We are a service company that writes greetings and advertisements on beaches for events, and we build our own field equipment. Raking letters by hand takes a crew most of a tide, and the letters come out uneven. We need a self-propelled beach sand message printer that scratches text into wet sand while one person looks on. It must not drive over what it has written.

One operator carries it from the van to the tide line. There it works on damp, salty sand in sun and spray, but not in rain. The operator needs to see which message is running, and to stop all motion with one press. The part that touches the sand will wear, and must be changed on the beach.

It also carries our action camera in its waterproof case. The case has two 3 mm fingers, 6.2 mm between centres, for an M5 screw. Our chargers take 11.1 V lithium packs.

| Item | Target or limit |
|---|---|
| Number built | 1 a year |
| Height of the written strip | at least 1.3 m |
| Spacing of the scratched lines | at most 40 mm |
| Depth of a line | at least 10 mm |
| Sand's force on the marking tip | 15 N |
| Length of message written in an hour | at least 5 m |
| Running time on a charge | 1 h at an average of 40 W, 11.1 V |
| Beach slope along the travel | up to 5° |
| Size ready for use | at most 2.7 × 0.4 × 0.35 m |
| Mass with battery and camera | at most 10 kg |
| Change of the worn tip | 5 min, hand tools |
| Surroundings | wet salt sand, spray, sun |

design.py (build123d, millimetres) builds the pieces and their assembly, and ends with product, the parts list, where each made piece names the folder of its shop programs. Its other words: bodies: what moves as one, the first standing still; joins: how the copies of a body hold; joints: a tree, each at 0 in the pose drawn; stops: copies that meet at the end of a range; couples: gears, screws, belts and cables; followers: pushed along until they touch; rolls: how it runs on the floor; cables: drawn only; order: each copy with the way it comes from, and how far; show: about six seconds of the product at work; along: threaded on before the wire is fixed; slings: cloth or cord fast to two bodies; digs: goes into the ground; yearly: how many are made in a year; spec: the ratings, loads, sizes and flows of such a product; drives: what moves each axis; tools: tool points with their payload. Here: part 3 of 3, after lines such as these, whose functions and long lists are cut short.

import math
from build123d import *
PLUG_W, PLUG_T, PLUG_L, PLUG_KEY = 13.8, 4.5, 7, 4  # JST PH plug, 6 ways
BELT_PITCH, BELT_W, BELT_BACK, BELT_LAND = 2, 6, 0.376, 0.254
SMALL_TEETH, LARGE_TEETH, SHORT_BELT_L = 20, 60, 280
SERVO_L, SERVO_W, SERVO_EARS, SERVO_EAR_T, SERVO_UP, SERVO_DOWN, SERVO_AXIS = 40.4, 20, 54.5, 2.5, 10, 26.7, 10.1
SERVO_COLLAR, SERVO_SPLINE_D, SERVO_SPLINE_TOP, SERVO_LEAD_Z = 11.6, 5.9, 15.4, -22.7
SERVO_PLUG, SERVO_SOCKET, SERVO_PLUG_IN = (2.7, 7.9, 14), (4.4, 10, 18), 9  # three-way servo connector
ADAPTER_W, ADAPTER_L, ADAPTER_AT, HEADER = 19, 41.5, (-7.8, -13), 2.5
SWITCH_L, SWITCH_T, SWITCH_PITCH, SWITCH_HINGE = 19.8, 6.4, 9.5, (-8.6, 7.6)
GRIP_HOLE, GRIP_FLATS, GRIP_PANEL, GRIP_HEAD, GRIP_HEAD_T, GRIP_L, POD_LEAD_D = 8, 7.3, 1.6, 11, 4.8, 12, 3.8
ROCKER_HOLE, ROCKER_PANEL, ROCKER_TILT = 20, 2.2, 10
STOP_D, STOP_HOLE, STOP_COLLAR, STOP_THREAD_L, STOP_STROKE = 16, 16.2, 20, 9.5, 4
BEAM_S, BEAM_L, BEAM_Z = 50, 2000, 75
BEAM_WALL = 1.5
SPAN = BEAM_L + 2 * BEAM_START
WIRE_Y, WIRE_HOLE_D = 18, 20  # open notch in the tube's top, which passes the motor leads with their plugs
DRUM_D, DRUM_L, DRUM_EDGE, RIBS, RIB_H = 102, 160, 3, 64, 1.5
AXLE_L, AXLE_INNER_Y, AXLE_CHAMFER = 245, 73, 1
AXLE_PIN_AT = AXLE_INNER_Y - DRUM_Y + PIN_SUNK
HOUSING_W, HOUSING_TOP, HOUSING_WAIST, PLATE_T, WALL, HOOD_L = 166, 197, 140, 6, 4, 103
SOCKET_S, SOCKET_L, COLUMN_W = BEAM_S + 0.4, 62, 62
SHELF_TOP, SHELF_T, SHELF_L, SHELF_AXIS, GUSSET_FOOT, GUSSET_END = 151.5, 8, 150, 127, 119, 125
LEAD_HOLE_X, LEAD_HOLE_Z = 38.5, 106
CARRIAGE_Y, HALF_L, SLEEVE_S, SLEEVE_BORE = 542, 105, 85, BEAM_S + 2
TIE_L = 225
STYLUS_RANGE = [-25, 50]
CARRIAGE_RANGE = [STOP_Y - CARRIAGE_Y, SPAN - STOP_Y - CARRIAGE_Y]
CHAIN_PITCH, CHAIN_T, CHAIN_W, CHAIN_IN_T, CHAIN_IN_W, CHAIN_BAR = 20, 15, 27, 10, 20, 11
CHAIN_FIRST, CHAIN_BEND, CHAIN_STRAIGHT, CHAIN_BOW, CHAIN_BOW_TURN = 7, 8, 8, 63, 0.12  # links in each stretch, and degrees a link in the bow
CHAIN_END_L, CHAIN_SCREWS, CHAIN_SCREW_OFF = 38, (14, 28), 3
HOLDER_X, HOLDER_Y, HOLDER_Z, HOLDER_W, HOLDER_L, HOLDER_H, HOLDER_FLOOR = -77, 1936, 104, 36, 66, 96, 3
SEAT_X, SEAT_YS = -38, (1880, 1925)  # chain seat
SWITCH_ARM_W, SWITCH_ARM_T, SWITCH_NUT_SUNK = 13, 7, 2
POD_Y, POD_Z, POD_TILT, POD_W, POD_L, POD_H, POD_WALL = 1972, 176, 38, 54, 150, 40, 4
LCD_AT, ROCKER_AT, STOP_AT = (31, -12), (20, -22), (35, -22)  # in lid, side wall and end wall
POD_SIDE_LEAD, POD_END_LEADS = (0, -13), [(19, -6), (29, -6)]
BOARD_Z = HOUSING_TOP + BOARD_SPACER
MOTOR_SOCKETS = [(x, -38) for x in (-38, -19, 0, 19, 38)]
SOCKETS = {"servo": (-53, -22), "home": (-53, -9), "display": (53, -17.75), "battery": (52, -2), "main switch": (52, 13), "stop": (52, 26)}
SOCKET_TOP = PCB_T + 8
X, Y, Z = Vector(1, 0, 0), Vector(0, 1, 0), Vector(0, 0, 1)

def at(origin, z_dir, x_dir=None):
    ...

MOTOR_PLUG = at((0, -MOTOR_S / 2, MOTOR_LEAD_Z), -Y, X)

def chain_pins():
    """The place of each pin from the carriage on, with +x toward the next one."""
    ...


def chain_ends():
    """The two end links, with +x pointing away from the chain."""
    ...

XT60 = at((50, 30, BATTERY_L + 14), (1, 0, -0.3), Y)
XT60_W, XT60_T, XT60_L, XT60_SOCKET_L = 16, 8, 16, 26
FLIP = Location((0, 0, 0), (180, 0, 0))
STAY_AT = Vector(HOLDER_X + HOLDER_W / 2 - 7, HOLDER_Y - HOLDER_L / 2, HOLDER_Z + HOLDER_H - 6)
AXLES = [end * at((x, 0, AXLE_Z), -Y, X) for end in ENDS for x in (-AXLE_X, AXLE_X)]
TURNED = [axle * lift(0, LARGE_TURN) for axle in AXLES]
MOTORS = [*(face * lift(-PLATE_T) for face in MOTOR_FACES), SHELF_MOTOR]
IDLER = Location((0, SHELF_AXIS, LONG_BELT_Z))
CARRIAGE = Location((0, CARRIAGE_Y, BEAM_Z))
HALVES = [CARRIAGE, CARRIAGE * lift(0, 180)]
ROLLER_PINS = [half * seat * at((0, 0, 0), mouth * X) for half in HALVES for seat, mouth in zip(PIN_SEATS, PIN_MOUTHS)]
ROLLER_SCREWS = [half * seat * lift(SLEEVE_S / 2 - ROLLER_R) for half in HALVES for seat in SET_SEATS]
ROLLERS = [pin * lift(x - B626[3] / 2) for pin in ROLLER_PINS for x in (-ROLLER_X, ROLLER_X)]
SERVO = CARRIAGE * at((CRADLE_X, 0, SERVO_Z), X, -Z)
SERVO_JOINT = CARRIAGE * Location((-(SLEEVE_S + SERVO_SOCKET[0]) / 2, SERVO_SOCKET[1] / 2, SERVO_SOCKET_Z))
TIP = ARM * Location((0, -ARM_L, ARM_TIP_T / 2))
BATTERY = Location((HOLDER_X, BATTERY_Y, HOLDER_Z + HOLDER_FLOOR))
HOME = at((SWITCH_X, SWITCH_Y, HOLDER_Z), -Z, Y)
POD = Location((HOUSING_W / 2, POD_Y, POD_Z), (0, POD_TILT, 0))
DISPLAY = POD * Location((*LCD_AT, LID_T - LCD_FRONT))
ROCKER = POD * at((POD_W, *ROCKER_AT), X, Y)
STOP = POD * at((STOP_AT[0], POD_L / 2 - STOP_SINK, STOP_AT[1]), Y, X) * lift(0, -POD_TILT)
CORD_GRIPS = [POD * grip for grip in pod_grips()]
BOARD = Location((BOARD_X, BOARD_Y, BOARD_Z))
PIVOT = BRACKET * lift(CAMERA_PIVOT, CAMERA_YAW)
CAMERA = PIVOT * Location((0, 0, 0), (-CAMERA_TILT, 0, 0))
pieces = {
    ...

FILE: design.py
    # All are stainless. Machine screws without a lock nut, and the pulleys' set screws, are set with a thread locker that is safe on plastics.
    **{name: {"bought": size, "finish": "stainless steel"} for size, names in {
        "TAPPING 2.2x6.5": ["Display screw", "Arm screw"],
        "TAPPING 2.9x9.5": ["Lid screw"],
        "TAPPING 2.9x13": ["Servo screw"],
        "ISO4026 M3x5": ["Roller screw"],
        "ISO4026 M3x16": ["Jack screw"],
        "ISO4762 M2x16": ["Switch screw"],
        "ISO4762 M3x6": ["Horn screw"],
        "ISO4762 M3x8": ["Bracket screw"],
        "ISO4762 M3x10": ["Motor screw"],
        "ISO4762 M3x12": ["Shelf screw", "Board screw"],
        "ISO4762 M3x16": ["Clamp screw"],
        "ISO4762 M3x30": ["Chain screw"],
        "ISO4762 M4x10": ["Pod screw"],
        "ISO4762 M4x12": ["Holder screw"],
        "ISO4762 M5x70": ["Cross bolt"],
        "ISO7380 M5x30": ["Idler bolt"],
        "ROD M6x225": ["Tie rod"],
        "ISO4032 M2": ["Switch nut"],
        "ISO4032 M3": ["Jack nut"],
        "ISO4032 M6": ["Tie head"],
        "ISO7040 M5": ["Cross nut", "Idler nut"],
        "ISO7040 M6": ["Tie nut"],
        "ISO7040 M8": ["Axle nut"],  # tightened to 8 N m
        "DIN1587 M5": ["Dome nut"],
        "ISO7089 M2": ["Switch washer"],
        "ISO7089 M3": ["Motor washer", "Clamp washer", "Servo washer", "Bracket washer"],
        "ISO7089 M5": ["Cross washer"],
        "ISO7089 M6": ["Tie washer"],
        "ISO7089 M8": ["Drum washer"],
    }.items() for name in names},
}


def named(name, *numbers):
    return [f"{name}-{n}" for n in numbers]


def share(name, k, each):
    """The copies that belong to the k-th of several like groups."""
    return named(name, *range(each * (k - 1) + 1, each * k + 1))


def normal(place):
    return Plane(place).z_dir


def hinge(name, on, place, **more):
    return {"name": name, "type": "hinge", "on": on, "moves": name, "at": list(place.position), "axis": list(normal(place)), **more}


def put(copies, way, travel):
    return {"put": copies, "from": list(way), "travel": travel}


def motor(k):
    return named("Motor caps", k) + named("Motor stator", k) + named("Motor shaft", k)


def pulley(kind, k):
    return named(f"{kind} pulley", k) + named(f"{kind} pulley screws", k)


def bearing(kind, k):
    return named(f"{kind} outer ring", k) + named(f"{kind} inner ring", k)


DRIVES, ROLLER_NUMBERS = range(1, 5), range(1, len(ROLLERS) + 1)
HOUSINGS, BELT_CLAMPS = ["Idler housing-1", "Control housing-1"], ["Belt clamp-1", "Chain clamp-1"]

bodies = {
    "frame": ["Beam-1", *HOUSINGS],
    **{f"drum {k}": [*named("Drum", k), *named("Drum sleeve", k), *named("Axle", k), *pulley("Drum", k), *named("Cross pin", k), *named("Spacer tube", k), *share("Spacer ring", k, 2),
                     *share("Drum washer", k, 2), *share("Axle nut", k, 2), *share("Axle bearing inner ring", k, 2)] for k in DRIVES},
    **{f"rotor {k}": named("Motor shaft", k) + pulley("Motor", k) for k in range(1, 6)},
    "idler": ["Idler wheel-1"],
    "carriage": [*share("Carriage half", 1, 2), *share("Roller inner ring", 1, 16), *share("Roller pin", 1, 8), *share("Roller insert", 1, 4), *share("Roller screw", 1, 4),
                 *share("Tie rod", 1, 4), *share("Tie head", 1, 4), *share("Tie washer", 1, 4), *share("Tie nut", 1, 4), *share("Wiper", 1, 2),
                 *share("Belt jaw", 1, 2), *BELT_CLAMPS, *share("Clamp insert", 1, 4), *share("Clamp washer", 1, 4), *share("Clamp screw", 1, 4),
                 "Servo case-1", *share("Servo washer", 1, 4), *share("Servo screw", 1, 4), "Servo socket-1", "Servo plug-1", *share("Chain insert", 1, 2), *share("Chain screw", 1, 2)],
    **{f"roller {k}": named("Roller outer ring", k) for k in ROLLER_NUMBERS},
    "stylus": ["Servo output-1", "Servo horn-1", "Horn screw-1", "Stylus arm-1", *share("Arm screw", 1, 4)],
    "home lever": ["Home lever-1"],
    "main rocker": ["Main rocker-1"],
    "stop head": ["Stop head-1"],
}

joins = [
    *[[f"Axle bearing outer ring-{k}", HOUSINGS[k > 4], "press"] for k in range(1, 9)],
    *[[f"Cross pin-{k}", f"Axle-{k}", "press"] for k in DRIVES],
    ["Dome nut-1", "Camera bracket-1", "press"],
    *[[f"Roller insert-{k}", f"Carriage half-{(k + 1) // 2}", "press"] for k in range(1, 5)],
    *[[f"Clamp insert-{k}", BELT_CLAMPS[k > 2], "press"] for k in range(1, 5)],
    *[[f"Chain insert-{k}", "Chain clamp-1" if k < 3 else "Battery holder-1", "press"] for k in range(1, 5)],
    *[[insert, "Control housing-1", "press"] for insert in share("Side insert", 1, 4) + share("Board insert", 1, 4)],
    *[[f"Bracket insert-{k}", "Camera bracket-1", "press"] for k in (1, 2)],
    *[[f"Motor plug-{k}", f"Motor caps-{k}", "press"] for k in range(1, 6)],
    ["Servo plug-1", "Servo socket-1", "press"],
    ["Power socket-1", "Battery plug-1", "press"],
    # Buffers, wipers, heat sink and servo socket stick by adhesive pads.
    *[[f"Buffer-{k}", HOUSINGS[k - 1], "glue"] for k in (1, 2)],
    ["Servo socket-1", "Carriage half-1", "glue"],
    *[[f"Wiper-{k}", f"Carriage half-{k}", "glue"] for k in (1, 2)],
    ["Heat sink-1", "Motor caps-5", "glue"],
    *[[grip, "Pod-1", "snap"] for grip in share("Cord grip", 1, 3)],
    ["Main switch-1", "Pod-1", "snap"],
    ["Camera case-1", "Camera bracket-1", "clamp"],
    ["Battery pack-1", "Battery holder-1", "rests"],
    # The pack and the camera come joined from their makers.
    ["Battery lead-1", "Battery pack-1", "solder"],
    ["Balance lead-1", "Battery pack-1", "solder"],
    ["Battery plug-1", "Battery lead-1", "solder"],
    ["Balance plug-1", "Balance lead-1", "crimp"],
    ["Camera lens-1", "Camera case-1", "glue"],
]

joints = [
    *[hinge(f"drum {k}", "frame", Location(AXLES[k - 1].position, (-90, 0, 0))) for k in DRIVES],
    *[hinge(f"rotor {k}", "frame", MOTORS[k - 1]) for k in range(1, 6)],
    hinge("idler", "frame", IDLER),
    {"name": "carriage", "type": "slide", "on": "frame", "moves": "carriage", "at": list(CARRIAGE.position), "axis": [0, 1, 0], "range": CARRIAGE_RANGE},
    *[hinge(f"roller {k}", "carriage", ROLLERS[k - 1]) for k in ROLLER_NUMBERS],
    hinge("stylus", "carriage", SERVO, range=STYLUS_RANGE),
    hinge("home lever", "frame", HOME * Location((*SWITCH_HINGE, SWITCH_T / 2)) * FLIP, range=[0, 10.5]),
    hinge("main rocker", "frame", ROCKER * at((0, 0, 0), X), range=[-2 * ROCKER_TILT, 0], holds_by=["Main rocker-1", "Main switch-1"]),
    {"name": "stop head", "type": "slide", "on": "frame", "moves": "stop head", "at": list(STOP.position), "axis": list(normal(STOP)), "range": [-STOP_STROKE, 0],
     "holds_by": ["Stop head-1", "Stop button-1"]},
]

couples = [
    *[{"follows": f"rotor {k}", "drive": f"drum {k}", "between": [f"Motor pulley-{k}", f"Drum pulley-{k}"], "belt": f"Drum belt-{k}"} for k in DRIVES],
    {"follows": "rotor 5", "drive": "carriage", "ratio": 360 / (SMALL_TEETH * BELT_PITCH), "between": ["Motor pulley-5", "Belt clamp-1"], "belt": "Long belt-1"},
    {"follows": "idler", "drive": "rotor 5", "between": ["Idler wheel-1", "Motor pulley-5"], "belt": "Long belt-1"},
]

# A stepper holds 0.42 N m with 1.5 A in both coils, which in microsteps is a peak of 2.12 A.
# At a peak of 1.5 A a drum's motor holds 0.29 N m and runs with 0.17, behind 3 to 1.
# At a peak of 2 A the carriage's motor holds 0.39 N m and runs with half of that, at 40 mm a turn. Sand, rollers, chain, wipers and starting ask 26 N; the belt is set to 20 N.
# The servo bears a third of its 3.2 N m for long. The sand's 15 N ask 1.05 N m across the blade, and 0.78 as level drag. At 3 A, which is 2.4 N m, the controller lifts the blade.
drives = [
    *[{"joint": f"drum {k}", "by": [f"Motor caps-{k}", f"Motor shaft-{k}"], "rated": 0.5, "peak": 0.84, "speed": 60} for k in DRIVES],
    {"joint": "carriage", "by": ["Motor caps-5", "Motor shaft-5"], "rated": 31, "peak": 62, "speed": 250},
    {"joint": "stylus", "by": ["Servo case-1", "Servo output-1"], "rated": 1.06, "peak": 2.4, "speed": 350},
]


# ---------------------------------------------------------------- order of assembly
def drive_steps(k):
    out = normal(AXLES[k - 1])
    near, far = 2 * k - 1, 2 * k
    return [
        put(bearing("Axle bearing", near), out, 10),
        put(named("Spacer tube", k), -out, 60),
        put(bearing("Axle bearing", far), -out, 10),
        put(motor(k), -out, 130),
        put(share("Motor washer", k, 4), out, 5),
        put(share("Motor screw", k, 4), out, 15),
        put(pulley("Motor", k), out, 20),
        {"group": f"axle {k}", "steps": [
            {"put": named("Axle", k)},
            put(named("Drum sleeve", k), out, AXLE_L - AXLE_PIN_AT + 10),
            put(named("Cross pin", k), Plane(TURNED[k - 1]).y_dir, 25),
            put(named("Drum washer", near), -out, 100),
            put(pulley("Drum", k), -out, 100),
            put(named("Spacer ring", near), -out, 80),
        ]},
        put([f"@axle {k}"], out, 80),
        put(named("Spacer ring", far), -out, 15),
        put(named("Axle nut", near), -out, 15),
        {"put": named("Drum belt", k), "in_place": "wound"},
        put(named("Drum", k), out, DRUM_L),
        put(named("Drum washer", far), out, 30),
        put(named("Axle nut", far), out, 30),
    ]


def half_steps(k):
    steps = [{"put": named("Carriage half", k)}]
    for pin in range(4 * k - 3, 4 * k + 1):
        steps += [put(bearing("Roller", n), Plane(HALVES[k - 1]).y_dir, 22) for n in (2 * pin - 1, 2 * pin)]
        steps += [put(named("Roller pin", pin), normal(ROLLER_PINS[pin - 1]), 75)]
    steps += [put(named(name, n), normal(ROLLER_SCREWS[n - 1]), 8) for n in (2 * k - 1, 2 * k) for name in ("Roller insert", "Roller screw")]
    return steps


POD_UP = normal(POD)
carriage_steps = [
    *half_steps(1),
    {"group": "near half", "steps": half_steps(2)},
    put(["@near half"], -Y, 20),
    put(share("Tie rod", 1, 4), Y, TIE_L),
    put(share("Tie head", 1, 4), Y, 10),
    put(share("Tie washer", 1, 4), -Y, 15),
    put(share("Tie nut", 1, 4), -Y, 15),
    put(["Wiper-1"], Y, 10),
    put(["Wiper-2"], -Y, 10),
    put(["Servo case-1", "Servo output-1"], X, SERVO_DOWN + 3),
    put(share("Servo washer", 1, 4), X, 20),
    put(share("Servo screw", 1, 4), X, 30),
    put(["Servo socket-1"], -X, 40),
    put(["Servo plug-1"], -Z, 12),
    {"group": "stylus", "steps": [{"put": ["Stylus arm-1"]}, put(["Servo horn-1"], -X, 8), put(share("Arm screw", 1, 4), -X, 10)]},
    put(["@stylus"], X, 10),
    put(["Horn screw-1"], X, 16),
]
clamp_steps = [
    {"group": "belt clamp", "steps": [{"put": ["Belt clamp-1"]}, put(share("Clamp insert", 1, 2), X, 8), put(["Belt jaw-1"], X, 8)]},
    put(["@belt clamp"], Z, 40),
    {"group": "chain clamp", "steps": [{"put": ["Chain clamp-1"]}, put(share("Chain insert", 1, 2), Z, 6), put(share("Clamp insert", 2, 2), X, 8), put(["Belt jaw-2"], X, 8)]},
    put(["@chain clamp"], Z, 40),
    {"put": ["Long belt-1"], "in_place": "threaded"},  # its ends are laid between jaw and clamp before these go on
    put(share("Clamp washer", 1, 4), X, 5),
    put(share("Clamp screw", 1, 4), X, 20),
]
idler_steps = [
    {"put": ["Idler housing-1"]},
    put(["Buffer-1"], Y, 5),
    {"group": "bracket", "steps": [{"put": ["Camera bracket-1"]}, put(share("Bracket insert", 1, 2), -Z, 6), put(["Dome nut-1"], -Plane(PIVOT).x_dir, 8)]},
    put(["@bracket"], Z, 10),
    put(share("Bracket washer", 1, 2), -Z, 5),
    put(share("Bracket screw", 1, 2), -Z, 12),
    *drive_steps(1),
    *drive_steps(2),
    put(["Idler sleeve-1"], Z, 10),
    put(["Jack nut-1"], -Z, 10),
    put(["Jack screw-1"], Y, 25),
    put(["Idler washer-2"], Z, 8),
    put(["Idler bolt-1"], Z, 35),
    put(["Idler washer-1"], -Z, 25),
    put(["Idler shim-1"], -Z, 25),
    put(["Idler wheel-1", "Idler race-1"], -Z, 25),
    put(["Idler shim-2"], -Z, 15),
    put(["Idler nut-1"], -Z, 15),
]
lid_steps = [
    {"put": ["Pod lid-1"]},
    put(["Display-1"], -POD_UP, 15),
    put(share("Display screw", 1, 4), -POD_UP, 12),
]
control_steps = [
    {"put": ["Control housing-1"]},
    put(["Buffer-2"], -Y, 5),
    put(share("Side insert", 1, 2), -X, 8),
    put(share("Side insert", 2, 2), X, 8),
    put(share("Board insert", 1, 4), Z, 6),
    put(share("Board spacer", 1, 4), Z, 10),
    put(["Controller board-1"], Z, 10),
    put(share("Board screw", 1, 4), Z, 20),
    *drive_steps(3),
    *drive_steps(4),
    put(motor(5), Z, 70),
    put(["Heat sink-1"], Z, 10),
    put(share("Motor washer", 5, 4), -Z, 5),
    put(share("Shelf screw", 1, 4), -Z, 14),
    put(named("Motor plug", 3, 4), -Z, 10),
    put(["Motor plug-5"], X, 10),
    put(pulley("Motor", 5), -Z, 18),
    {"group": "holder", "steps": [
        {"put": ["Battery holder-1"]},
        put(share("Chain insert", 2, 2), Z, 6),
        put(share("Switch nut", 1, 2), Z, 5),
        put(["Home switch-1", "Home lever-1"], -Z, 10),
        put(share("Switch washer", 1, 2), -Z, 5),
        put(share("Switch screw", 1, 2), -Z, 18),
    ]},
    put(["@holder"], -X, 110),
    put(share("Holder screw", 1, 2), -X, 22),
    {"group": "pod", "steps": [
        {"put": ["Pod-1"]},
        put(["Main switch-1", "Main rocker-1"], normal(ROCKER), 26),
        *[put(named("Cord grip", k), normal(place), 10) for k, place in enumerate(CORD_GRIPS, 1)],
        put(["Stop button-1", "Stop head-1"], Y, 12),
        put(["Stop nut-1"], -Y, 10),
        put(["Stop contacts-1"], -Y, 10),
    ]},
    put(["@pod"], X, 30),
    put(share("Pod screw", 1, 2), X, 16),
    {"group": "lid", "steps": lid_steps},
    put(["@lid"], POD_UP, 26),
    put(share("Lid screw", 1, 4), POD_UP, 12),
]
# The leads of motors 1 and 2 are first drawn through the open tube and laid in its notches; their plugs go up through each housing's window as it slides on.
order = [
    {"put": ["Beam-1"]},
    {"group": "carriage", "steps": carriage_steps},
    put(["@carriage"], -Y, CARRIAGE_Y + 2 * HALF_L),
    {"group": "idler end", "steps": idler_steps},
    put(["@idler end"], -Y, SHELF_L),
    {"group": "control end", "steps": control_steps},
    put(["@control end"], Y, SHELF_L),
    *[step for k, way in ((1, X), (2, -X)) for step in (
        put(share("Cross washer", k, 2), way, 10), put(share("Cross bolt", k, 2), way, 75), put(share("Cross washer", k + 2, 2), -way, 10), put(share("Cross nut", k, 2), -way, 10))],
    *[{"put": named("Motor plug", k), "path": [[0, 0, -10], [0, SHELF_L, 0]]} for k in (1, 2)],
    *clamp_steps,
    {"put": ["Cable chain-1"], "in_place": "threaded"},
    put(share("Chain screw", 1, 2), Z, 90),
    put(share("Chain screw", 2, 2), Z, 90),
    put(["Battery pack-1", "Battery lead-1", "Battery plug-1", "Balance lead-1", "Balance plug-1"], Z, HOLDER_H),
    put(["Power socket-1"], normal(XT60), 10),
    put(["Camera case-1", "Camera lens-1"], normal(CAMERA), 25),
    put(["Thumb screw-1"], Plane(PIVOT).x_dir, 25),
]

# ---------------------------------------------------------------- electrics
def cable(d, corners, finish="black rubber", carried=0):
    """Straights from corner to corner, with bends of over three diameters. The first `carried` corners ride on the carriage."""
    points = [Vector(corner) for corner in corners]
    ways = [(b - a).normalized() for a, b in zip(points, points[1:])]
    stations = [(0, points[0], ways[0])]
    for k, (corner, come, go) in enumerate(zip(points[1:], ways, ways[1:]), 1):
        reach = max(3.2 * d * math.tan(math.radians(come.get_angle(go)) / 2), d)
        stations += [(k, corner - come * reach, come), (k, corner + go * reach, go)]
    stations.append((len(ways), points[-1], ways[-1]))
    return {"d": d, "finish": finish, "through": [["carriage" if k < carried else "frame", list(point), list(way)] for k, point, way in stations]}


def spot(place, *local):
    return (place * Location(local)).position


def from_motor(k, *lengths):
    return [spot(MOTORS[k - 1] * MOTOR_PLUG, 0, 0, PLUG_L + out) for out in (0, *lengths)]


def into_socket(place, rise):
    return [spot(BOARD, *place, SOCKET_TOP + up) for up in (rise, 0)]


def into_pod(u, w, depth):
    return [spot(POD, u, POD_L / 2 + out, w) for out in (18, -depth)]


def over_hood(riser, lane, place, rise, below=0):
    """Up under the hood, out past its edge, up again and back to a socket of the board."""
    return [(*riser, UNDER_HOOD - below), (lane, PAST_HOOD, UNDER_HOOD - below), (lane, PAST_HOOD, BOARD_Z + SOCKET_TOP + rise), *into_socket(place, rise)]


def through_beam(lane, y, board_lane, place, rise):
    """Down the idler end's column, over the cross bolts, along the floor of the tube, and up the control end's column to the board."""
    floor = BEAM_Z - BEAM_S / 2 + BEAM_WALL + LEAD_D / 2 + 0.3
    stations = [(y, OVER_BOLTS), (SOCKET_L + 40, OVER_BOLTS), (SOCKET_L + 160, floor)]
    inside = [*[(lane, along, z) for along, z in stations], *[(lane, SPAN - along, z) for along, z in stations[::-1]]]
    return [(lane, y, UNDER_MOTOR), *inside, *over_hood((lane, SPAN - y), board_lane, place, rise, below=-5)]


# Ways of the leads inside the housings and the carriage
LEAD_D, SERVO_WIRE_D, UNDER_HOOD, PAST_HOOD, UNDER_MOTOR, OVER_BOLTS, FACE_LEAD_Y = 3.5, 1.3, 179, SPAN - HOOD_L - 10, 108.5, 86, -8
DOWN_YS = (WIRE_Y - 2, WIRE_Y + 3)
RISERS = {3: (63, 1945), 4: (-35, 1951), "home": (-54, 1942)}
PAST_SCREWS, OUTER_SIDE, STAY_LINK = -2.5, 3, 46  # where the servo's lead lies across the chain, and the link that the cord is tied to
IN_CHAIN = [spot(chain_pins()[k], 0, PAST_SCREWS if k in (0, -1) else OUTER_SIDE, 0) for k in (0, *range(CHAIN_FIRST, CHAIN_FIRST + CHAIN_BEND + 1), STAY_LINK + 5, STAY_LINK + 24, -1)]
CHAIN_MOUTHS = [spot(end, CHAIN_END_L + out, PAST_SCREWS, 0) for end, out in zip(chain_ends(), (10, 14))]
SERVO_GROMMET = spot(SERVO, SERVO_AXIS + 2, 0, SERVO_LEAD_Z)
UNDER_CARRIAGE, OVER_SWITCH, (JOINT_X, JOINT_Y, _) = SERVO_GROMMET.Z - 5, HOLDER_Z + SWITCH_ARM_T + 4, SERVO_JOINT.position
SERVO_LEAD = [SERVO_GROMMET, (SERVO_GROMMET.X, CARRIAGE_Y, UNDER_CARRIAGE), (JOINT_X, JOINT_Y, UNDER_CARRIAGE), spot(SERVO_JOINT, 0, 0, SERVO_PLUG_IN - SERVO_PLUG[2])]
SERVO_WAY = [spot(SERVO_JOINT, 0, 0, SERVO_SOCKET[2]), (JOINT_X, JOINT_Y, OVER_SWITCH), (JOINT_X, CHAIN_MOUTHS[0].Y, OVER_SWITCH), CHAIN_MOUTHS[0]]
ACROSS_FACE = [(-LEAD_HOLE_X, 22, LEAD_HOLE_Z), (-LEAD_HOLE_X, FACE_LEAD_Y, LEAD_HOLE_Z), (0, FACE_LEAD_Y, LEAD_HOLE_Z - 5), (LEAD_HOLE_X, FACE_LEAD_Y, LEAD_HOLE_Z), (LEAD_HOLE_X, DOWN_YS[0], UNDER_MOTOR)]
HOME_TAB = spot(HOME, 0.8, -9.3, SWITCH_T / 2)
HOME_WAY = [HOME_TAB, (HOLDER_X, HOME_TAB.Y, HOME_TAB.Z), (HOLDER_X, SEAT_YS[1] - 15, HOME_TAB.Z), (*RISERS["home"], HOME_TAB.Z)]
DISPLAY_LOOP = [(98, 1960, 224), (98, 1975, 188), (210, 1975, 188), *[spot(POD, x, *POD_SIDE_LEAD) for x in (POD_W + 48, LCD_AT[0] + 2)], spot(DISPLAY, 2, -18, -16), spot(DISPLAY, ADAPTER_AT[0], -38, -8)]

# Rails. Pack: 11.1 V, 3.6 A as a rule and 5.3 A for a moment with the servo blocked, through the XT60 lead, a 5 A blade fuse, the main switch, and a cut-off that opens at 9.7 V.
#   Logic: 5 V, 0.1 A, from the Nano's own regulator, behind the cut-off.
#   Motors: 11.1 V, 3 A, behind the stop button. Servo: 7.4 V, 3 A, from a step-down converter on the motor rail, so the stop button cuts it too.
# Drum motors 1 to 4 and carriage motor 5: a DRV8825 each, set to peaks of 1.5 A and 2 A, and a lead of four twisted wires of 0.22 mm2. Leads 1 and 2 run inside the beam.
#   D11 enables all five drivers. After 30 s at rest it switches them off, which keeps motor 5 from softening its shelf; the carriage homes before it writes again.
# Servo: pulses from D9, through three twisted wires of 0.33 mm2 in the chain and its own flat lead. A6 reads its current at a shunt; the blade is lifted at 3 A, or after a second over 1.5 A.
# Home switch: input D12, two twisted wires of 0.14 mm2. Display: I2C on A4 and A5, a sheathed lead of 4 x 0.14 mm2.
# Main switch and stop button: two twisted wires of 0.75 mm2 each. In the pod every wire ends in a receptacle of its own, which passes the grip's hole.
# Plugs at the board. JST XH: home switch 2 ways, servo 3, motors 4, display 5 with the last one empty. JST VH: stop button 2 ways, main switch 3 with the middle one empty.
# A7 reads the motor rail, for a stop or a low pack. There are no brakes, encoders or fans.
# The camera runs on its own cell, and has no lead.
cables = [
    cable(LEAD_D, [*from_motor(1, 16), *ACROSS_FACE, *through_beam(-3, DOWN_YS[0], -43, MOTOR_SOCKETS[1], 26)]),
    cable(LEAD_D, [*from_motor(2, 13), (LEAD_HOLE_X, DOWN_YS[1], UNDER_MOTOR), *through_beam(1.5, DOWN_YS[1], -38, MOTOR_SOCKETS[2], 20)]),
    cable(LEAD_D, [*from_motor(3, 14), (*RISERS[3], UNDER_MOTOR), *over_hood(RISERS[3], 63, MOTOR_SOCKETS[4], 14)]),
    cable(LEAD_D, [*from_motor(4, 14), (*RISERS[4], UNDER_MOTOR), *over_hood(RISERS[4], -33, MOTOR_SOCKETS[0], 14)]),
    cable(LEAD_D, [*from_motor(5, 13), (41, SPAN - SHELF_AXIS, BOARD_Z + SOCKET_TOP + 16), *into_socket(MOTOR_SOCKETS[3], 16)]),
    *[cable(SERVO_WIRE_D, [Vector(corner) + Y * side * SERVO_WIRE_D for corner in SERVO_LEAD], carried=len(SERVO_LEAD)) for side in (-1, 0, 1)],
    cable(LEAD_D, [*SERVO_WAY, *IN_CHAIN, CHAIN_MOUTHS[1], *over_hood(tuple(CHAIN_MOUTHS[1])[:2], -27, SOCKETS["servo"], 50, below=8)], carried=len(SERVO_WAY) + CHAIN_BEND + 2),
    cable(2.5, [*HOME_WAY, *over_hood(RISERS["home"], -54, SOCKETS["home"], 18)]),
    cable(5.5, [*[spot(BATTERY * XT60, 0, 0, XT60_L + XT60_SOCKET_L + out) for out in (0, 20)], *into_socket(SOCKETS["battery"], 16)]),
    cable(POD_LEAD_D, [*into_socket(SOCKETS["display"], 14)[::-1], *DISPLAY_LOOP], "grey rubber"),
    cable(POD_LEAD_D, [*into_socket(SOCKETS["main switch"], 23)[::-1], (94, 2008, 212), (94, 2065, 196), *into_pod(*POD_END_LEADS[0], 32), spot(ROCKER, 2.4, 3.5, -20)]),
    cable(POD_LEAD_D, [*into_socket(SOCKETS["stop"], 18)[::-1], (102, 2065, 203), *into_pod(*POD_END_LEADS[1], 26), spot(STOP, -3, -6.6, -33)]),
    # a cord stays the chain's long run
    cable(2, [STAY_AT + Y * 5, STAY_AT - Y * 8, spot(chain_pins()[STAY_LINK], CHAIN_PITCH / 2, 0, CHAIN_W / 2 + 1)]),
]

COLUMN, STYLUS_DOWN = 35, 48
show = [
    {"move": {"stylus": STYLUS_DOWN}, "seconds": 0.2},
    {"move": {"carriage": 300}, "seconds": 1.2},
    {"move": {"stylus": 0}, "seconds": 0.2},
    {"move": {"carriage": 420}, "seconds": 0.5},
    {"move": {"stylus": STYLUS_DOWN}, "seconds": 0.2},
    {"move": {"carriage": 760}, "seconds": 1.4},
    {"move": {"stylus": -10}, "seconds": 0.2},
    {"move": {"roll": COLUMN}, "seconds": 0.7},
    {"move": {"carriage": 400}, "seconds": 1.5},
]

product = {
    "name": "Beach sand message printer",
    "yearly": 1,
    "pieces": pieces,
    "bodies": bodies,
    "joins": joins,
    "joints": joints,
    "stops": [
        {"joint": "carriage", "at": CARRIAGE_RANGE[0], "between": ["Carriage half-2", "Buffer-1"]},
        {"joint": "carriage", "at": CARRIAGE_RANGE[1], "between": ["Carriage half-1", "Buffer-2"]},
    ],
    "couples": couples,
    "followers": [{"joint": "home lever", "between": ["Home lever-1", "Carriage half-1"], "toward": -1}],
    "slings": [["Cable chain-1", "frame", "carriage"]],
    "rolls": {"along": [1, 0, 0], "wheels": [[f"drum {k}", f"Drum-{k}"] for k in DRIVES]},
    "drives": drives,
    "tools": [{"on": "Stylus arm-1", "at": list(TIP.position), "payload_kg": 1.5}],
    "digs": ["Stylus arm-1"],
    "cables": cables,
    "order": order,
    "show": show,
    "spec": {"grams": 8200, "volts": 11.1, "watts": 40, "run_hours": 1,
             # the sand's drag, as it bears across the lowered blade
             "loads": [{"on": "Stylus arm-1", "newtons": 15, "way": [0, 0, 1], "at": list(TIP.position)}]},
}
